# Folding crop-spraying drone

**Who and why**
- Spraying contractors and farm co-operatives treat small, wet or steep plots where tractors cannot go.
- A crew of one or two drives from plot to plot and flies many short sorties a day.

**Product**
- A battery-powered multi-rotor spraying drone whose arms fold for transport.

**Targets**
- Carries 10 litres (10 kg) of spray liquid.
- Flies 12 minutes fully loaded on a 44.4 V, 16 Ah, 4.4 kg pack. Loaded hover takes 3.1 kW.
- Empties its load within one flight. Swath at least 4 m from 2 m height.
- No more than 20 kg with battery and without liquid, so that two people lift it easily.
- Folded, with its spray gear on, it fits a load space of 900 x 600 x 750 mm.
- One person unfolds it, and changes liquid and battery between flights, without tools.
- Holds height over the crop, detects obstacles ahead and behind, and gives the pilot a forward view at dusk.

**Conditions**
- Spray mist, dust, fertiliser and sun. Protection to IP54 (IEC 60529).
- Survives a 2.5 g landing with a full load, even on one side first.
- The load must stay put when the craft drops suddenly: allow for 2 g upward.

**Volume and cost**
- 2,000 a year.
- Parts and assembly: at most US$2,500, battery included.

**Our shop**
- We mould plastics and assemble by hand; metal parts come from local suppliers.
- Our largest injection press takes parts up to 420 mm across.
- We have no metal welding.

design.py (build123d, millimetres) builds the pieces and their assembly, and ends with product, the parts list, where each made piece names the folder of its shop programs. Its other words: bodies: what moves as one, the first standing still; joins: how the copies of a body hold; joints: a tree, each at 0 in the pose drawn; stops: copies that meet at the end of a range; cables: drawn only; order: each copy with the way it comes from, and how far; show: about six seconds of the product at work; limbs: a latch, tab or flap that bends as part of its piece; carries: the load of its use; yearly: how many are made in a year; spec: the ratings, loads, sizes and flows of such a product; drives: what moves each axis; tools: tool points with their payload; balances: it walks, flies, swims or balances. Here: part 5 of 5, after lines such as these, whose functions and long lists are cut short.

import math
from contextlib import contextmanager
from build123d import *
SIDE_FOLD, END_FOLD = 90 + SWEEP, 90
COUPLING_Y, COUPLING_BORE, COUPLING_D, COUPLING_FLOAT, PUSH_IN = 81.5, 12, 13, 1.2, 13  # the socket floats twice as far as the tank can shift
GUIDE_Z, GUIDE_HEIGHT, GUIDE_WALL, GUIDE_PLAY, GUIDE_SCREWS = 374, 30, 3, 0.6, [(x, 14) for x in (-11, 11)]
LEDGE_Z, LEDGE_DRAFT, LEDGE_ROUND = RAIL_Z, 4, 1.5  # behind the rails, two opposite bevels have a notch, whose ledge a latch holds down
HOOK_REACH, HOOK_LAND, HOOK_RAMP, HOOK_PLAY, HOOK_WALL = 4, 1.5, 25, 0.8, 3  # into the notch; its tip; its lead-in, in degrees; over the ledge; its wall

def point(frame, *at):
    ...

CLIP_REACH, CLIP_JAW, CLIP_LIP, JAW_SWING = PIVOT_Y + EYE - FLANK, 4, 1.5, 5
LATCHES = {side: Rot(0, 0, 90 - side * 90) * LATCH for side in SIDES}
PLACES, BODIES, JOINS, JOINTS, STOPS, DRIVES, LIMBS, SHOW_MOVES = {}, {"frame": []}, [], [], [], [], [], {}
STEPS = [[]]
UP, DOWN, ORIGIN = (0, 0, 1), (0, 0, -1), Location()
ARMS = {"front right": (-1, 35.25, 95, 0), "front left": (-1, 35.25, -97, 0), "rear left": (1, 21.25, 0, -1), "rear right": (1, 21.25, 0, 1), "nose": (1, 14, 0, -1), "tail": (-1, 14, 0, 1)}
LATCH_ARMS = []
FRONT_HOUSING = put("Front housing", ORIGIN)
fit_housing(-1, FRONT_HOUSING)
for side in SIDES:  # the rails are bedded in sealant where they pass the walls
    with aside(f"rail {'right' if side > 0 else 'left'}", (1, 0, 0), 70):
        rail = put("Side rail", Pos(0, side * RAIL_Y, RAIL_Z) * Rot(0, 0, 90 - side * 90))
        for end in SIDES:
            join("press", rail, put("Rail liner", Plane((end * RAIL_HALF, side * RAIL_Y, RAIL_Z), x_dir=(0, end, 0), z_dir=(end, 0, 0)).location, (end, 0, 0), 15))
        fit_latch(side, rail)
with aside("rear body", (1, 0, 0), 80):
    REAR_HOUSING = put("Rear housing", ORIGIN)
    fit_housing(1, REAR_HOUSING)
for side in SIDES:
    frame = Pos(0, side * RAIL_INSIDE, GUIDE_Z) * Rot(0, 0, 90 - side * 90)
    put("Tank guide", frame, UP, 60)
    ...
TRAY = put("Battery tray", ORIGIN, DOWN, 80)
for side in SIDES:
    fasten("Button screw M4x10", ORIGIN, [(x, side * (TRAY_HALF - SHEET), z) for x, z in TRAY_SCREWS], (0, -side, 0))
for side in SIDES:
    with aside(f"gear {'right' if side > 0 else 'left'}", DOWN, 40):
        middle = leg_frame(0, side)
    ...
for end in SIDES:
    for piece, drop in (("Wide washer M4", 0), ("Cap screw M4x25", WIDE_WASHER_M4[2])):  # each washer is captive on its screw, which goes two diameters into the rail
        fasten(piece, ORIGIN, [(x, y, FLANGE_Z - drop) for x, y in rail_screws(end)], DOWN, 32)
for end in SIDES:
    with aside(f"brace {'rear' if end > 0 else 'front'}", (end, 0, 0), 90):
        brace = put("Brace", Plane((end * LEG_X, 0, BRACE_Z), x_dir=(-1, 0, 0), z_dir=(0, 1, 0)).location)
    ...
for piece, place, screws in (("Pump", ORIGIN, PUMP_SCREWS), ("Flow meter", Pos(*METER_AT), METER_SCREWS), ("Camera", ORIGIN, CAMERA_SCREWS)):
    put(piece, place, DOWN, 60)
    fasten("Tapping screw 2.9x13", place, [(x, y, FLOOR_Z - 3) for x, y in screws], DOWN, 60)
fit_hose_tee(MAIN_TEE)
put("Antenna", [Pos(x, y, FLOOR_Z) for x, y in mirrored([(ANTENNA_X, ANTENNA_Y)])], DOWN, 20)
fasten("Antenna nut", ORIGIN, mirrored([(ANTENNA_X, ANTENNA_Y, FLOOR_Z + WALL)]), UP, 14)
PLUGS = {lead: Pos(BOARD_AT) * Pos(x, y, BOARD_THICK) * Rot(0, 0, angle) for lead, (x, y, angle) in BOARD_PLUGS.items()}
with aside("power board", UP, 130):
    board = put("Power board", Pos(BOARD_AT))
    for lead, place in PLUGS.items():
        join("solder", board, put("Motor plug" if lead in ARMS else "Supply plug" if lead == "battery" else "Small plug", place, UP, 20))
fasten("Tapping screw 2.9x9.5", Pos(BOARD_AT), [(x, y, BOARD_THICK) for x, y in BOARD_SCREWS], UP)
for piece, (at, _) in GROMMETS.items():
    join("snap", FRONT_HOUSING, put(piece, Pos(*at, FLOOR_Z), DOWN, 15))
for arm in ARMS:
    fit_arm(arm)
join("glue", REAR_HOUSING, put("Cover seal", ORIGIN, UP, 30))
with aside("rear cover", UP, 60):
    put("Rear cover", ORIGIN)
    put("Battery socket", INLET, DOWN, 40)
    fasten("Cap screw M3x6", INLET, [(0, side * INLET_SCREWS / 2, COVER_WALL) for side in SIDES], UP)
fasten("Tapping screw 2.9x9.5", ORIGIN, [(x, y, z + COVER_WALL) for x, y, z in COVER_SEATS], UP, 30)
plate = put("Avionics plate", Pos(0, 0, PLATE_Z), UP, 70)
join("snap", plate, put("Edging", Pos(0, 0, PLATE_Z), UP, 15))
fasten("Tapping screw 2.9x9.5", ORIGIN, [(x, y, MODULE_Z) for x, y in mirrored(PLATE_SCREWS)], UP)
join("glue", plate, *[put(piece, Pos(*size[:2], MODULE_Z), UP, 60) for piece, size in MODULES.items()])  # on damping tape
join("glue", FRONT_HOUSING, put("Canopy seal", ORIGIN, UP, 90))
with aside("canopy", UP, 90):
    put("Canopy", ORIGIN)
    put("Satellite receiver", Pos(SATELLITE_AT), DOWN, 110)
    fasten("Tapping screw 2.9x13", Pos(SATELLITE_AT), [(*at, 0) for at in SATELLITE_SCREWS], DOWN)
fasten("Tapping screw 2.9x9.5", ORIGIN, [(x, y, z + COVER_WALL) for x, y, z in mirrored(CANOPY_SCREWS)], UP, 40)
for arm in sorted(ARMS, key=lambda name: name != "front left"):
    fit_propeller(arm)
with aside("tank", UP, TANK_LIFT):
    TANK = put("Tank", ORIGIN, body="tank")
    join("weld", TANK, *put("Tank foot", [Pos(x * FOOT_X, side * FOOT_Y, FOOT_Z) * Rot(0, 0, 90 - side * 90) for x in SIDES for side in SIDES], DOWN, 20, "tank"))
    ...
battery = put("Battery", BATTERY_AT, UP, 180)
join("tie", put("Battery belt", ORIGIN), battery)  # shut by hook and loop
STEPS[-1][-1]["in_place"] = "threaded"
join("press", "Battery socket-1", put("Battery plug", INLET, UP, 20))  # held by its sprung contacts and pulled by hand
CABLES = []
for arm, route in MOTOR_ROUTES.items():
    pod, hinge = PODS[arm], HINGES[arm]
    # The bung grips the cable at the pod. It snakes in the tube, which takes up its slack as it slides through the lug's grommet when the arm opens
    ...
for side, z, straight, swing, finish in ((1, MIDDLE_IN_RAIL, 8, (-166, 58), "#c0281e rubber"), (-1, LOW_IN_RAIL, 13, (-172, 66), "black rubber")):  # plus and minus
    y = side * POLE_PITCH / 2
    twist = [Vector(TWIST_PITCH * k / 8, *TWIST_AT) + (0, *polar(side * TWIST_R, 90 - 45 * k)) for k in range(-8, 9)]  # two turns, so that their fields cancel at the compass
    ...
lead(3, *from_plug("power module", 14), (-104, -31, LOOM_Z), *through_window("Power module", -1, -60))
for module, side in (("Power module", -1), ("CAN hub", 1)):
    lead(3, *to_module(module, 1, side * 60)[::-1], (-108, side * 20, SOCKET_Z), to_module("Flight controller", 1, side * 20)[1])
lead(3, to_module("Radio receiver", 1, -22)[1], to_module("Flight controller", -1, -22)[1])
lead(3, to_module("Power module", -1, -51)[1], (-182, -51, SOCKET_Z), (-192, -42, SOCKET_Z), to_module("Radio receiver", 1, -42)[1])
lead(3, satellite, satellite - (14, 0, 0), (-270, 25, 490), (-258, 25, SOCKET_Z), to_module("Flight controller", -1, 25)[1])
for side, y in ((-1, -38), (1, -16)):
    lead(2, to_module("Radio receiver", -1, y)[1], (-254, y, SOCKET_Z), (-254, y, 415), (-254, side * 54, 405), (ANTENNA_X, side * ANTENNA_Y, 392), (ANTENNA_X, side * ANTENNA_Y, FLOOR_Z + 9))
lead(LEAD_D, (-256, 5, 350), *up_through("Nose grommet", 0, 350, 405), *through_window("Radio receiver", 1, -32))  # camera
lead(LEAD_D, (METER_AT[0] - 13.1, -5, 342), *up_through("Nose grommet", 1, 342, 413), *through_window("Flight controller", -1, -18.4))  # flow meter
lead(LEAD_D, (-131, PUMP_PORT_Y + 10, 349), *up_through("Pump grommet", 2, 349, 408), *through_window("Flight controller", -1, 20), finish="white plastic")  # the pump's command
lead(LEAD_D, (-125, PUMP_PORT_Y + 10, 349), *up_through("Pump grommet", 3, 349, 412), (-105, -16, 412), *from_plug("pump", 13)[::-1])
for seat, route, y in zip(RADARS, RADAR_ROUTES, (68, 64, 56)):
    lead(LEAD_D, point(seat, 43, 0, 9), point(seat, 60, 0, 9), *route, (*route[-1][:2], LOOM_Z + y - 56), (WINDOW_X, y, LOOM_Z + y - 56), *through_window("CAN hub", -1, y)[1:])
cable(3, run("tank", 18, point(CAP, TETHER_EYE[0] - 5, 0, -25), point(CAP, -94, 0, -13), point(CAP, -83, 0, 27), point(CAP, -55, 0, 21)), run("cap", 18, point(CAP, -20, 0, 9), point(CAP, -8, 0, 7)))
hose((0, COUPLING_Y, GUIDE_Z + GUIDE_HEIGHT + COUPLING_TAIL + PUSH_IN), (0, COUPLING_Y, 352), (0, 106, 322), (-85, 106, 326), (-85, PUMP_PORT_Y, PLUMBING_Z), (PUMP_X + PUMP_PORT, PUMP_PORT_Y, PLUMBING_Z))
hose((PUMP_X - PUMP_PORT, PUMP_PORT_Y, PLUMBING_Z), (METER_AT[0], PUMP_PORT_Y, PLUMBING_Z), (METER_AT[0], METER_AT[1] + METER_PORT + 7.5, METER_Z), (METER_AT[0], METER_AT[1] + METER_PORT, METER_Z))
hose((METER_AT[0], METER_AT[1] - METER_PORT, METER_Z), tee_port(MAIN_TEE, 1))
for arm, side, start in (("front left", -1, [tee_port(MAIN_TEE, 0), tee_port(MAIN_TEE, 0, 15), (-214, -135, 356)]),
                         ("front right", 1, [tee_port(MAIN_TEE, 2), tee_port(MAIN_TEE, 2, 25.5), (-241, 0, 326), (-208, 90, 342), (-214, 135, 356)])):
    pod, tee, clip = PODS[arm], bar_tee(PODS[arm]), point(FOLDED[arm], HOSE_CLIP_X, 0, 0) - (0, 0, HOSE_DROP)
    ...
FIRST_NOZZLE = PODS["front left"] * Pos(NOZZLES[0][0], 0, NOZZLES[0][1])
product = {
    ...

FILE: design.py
    # Rail 44.4 V (50.4 V full): battery, 16 Ah 25C, 70 A in hover and 324 A for seconds at full throttle -> its 250 A slow fuse -> looped leads -> shrouded female QS10 plug, which is the hard stop
    #   -> male inlet on the rear cover (380 A peak) -> two twisted 6 AWG leads in the right rail -> QS10 board plug -> power board, varnished.
    #   Each motor (12 A in hover, 54 A peak): XT60 plug -> 7 mm cable through hinge and tube -> its 80 A controller -> 60 A plug -> three 14 AWG phase wires; the controller's 12 V output feeds the lamp.
    #   Its throttle pair runs in that cable and from the plug to the flight controller, whose disarm stops all six. There are no brakes, and no encoders: the controllers sense the rotor.
    #   Pump (1.4 A): 5 A fuse -> XT30 plug -> 3 mm lead -> its own driver. A second, white lead brings the flight controller's PWM command, which sets the dose;
    #   without it, or disarmed, the pump stands and the drip valves shut.  Power module (0.8 A): 5 A fuse -> XT30 plug -> 3 mm lead.
    # Rail 5 V 3 A, from the power module: flight controller, and from it the satellite receiver with the compass (1.8 uT across it from the battery leads in hover) and the flow meter, whose pulses it counts.
    # Rail 12 V 3 A, from the power module: radio receiver (camera, two antennas), and through the flight controller the CAN hub (three radars).
    "cables": CABLES,
    "order": STEPS[0],
    "show": [
        {"move": {**SHOW_MOVES["holders"], **{jaw["name"]: JAW_SWING for jaw in LIMBS}}, "seconds": 0.4},
        {"move": {"front left": SIDE_FOLD, "front right": SIDE_FOLD}, "seconds": 1},
        {"move": {"rear left": SIDE_FOLD, "rear right": SIDE_FOLD, "nose": END_FOLD, "tail": END_FOLD}, "seconds": 1},
        {"move": {f"{arm} collar": 360 * ARMS[arm][1] for arm in ARMS}, "seconds": 0.9},
        {"move": {**SHOW_MOVES["blades"], **{jaw["name"]: 0 for jaw in LIMBS}}, "seconds": 0.7},
        {"move": {f"{arm} rotor": 1440 for arm in ARMS}, "seconds": 2.2, "steady": True}],
    "carries": [{"on": [TANK], "newtons": 100}],
    "spec": {"grams": 17000, "volts": 44.4, "watts": 3100, "run_hours": 0.2,  # dry mass with battery, estimated from its parts; power and time in a loaded hover
             "loads": [{"in": TANK, "bar": 0.05},  # vented: only its head of liquid
                       *[{"on": arm["of"], "newtons": 120, "way": list(UP), "at": list(point(frame, 0, -(HOOK_REACH + LEDGE_ROUND) / 2, HOOK_PLAY))}
                         for arm, frame in zip(LATCH_ARMS, LATCHES.values())]],  # the full tank, thrown upward at 2 g
             "flows": [{"of": "water", "bar": 0.05, "in": [0, 0, 500], "out": [0, COUPLING_Y, GUIDE_Z - 2], "bore": 5},
                       {"of": "water", "bar": 3.5, "in": list(point(FIRST_NOZZLE, 0, 0, 10)), "out": list(point(FIRST_NOZZLE, 0, 0, -81)), "bore": 1}]},
}
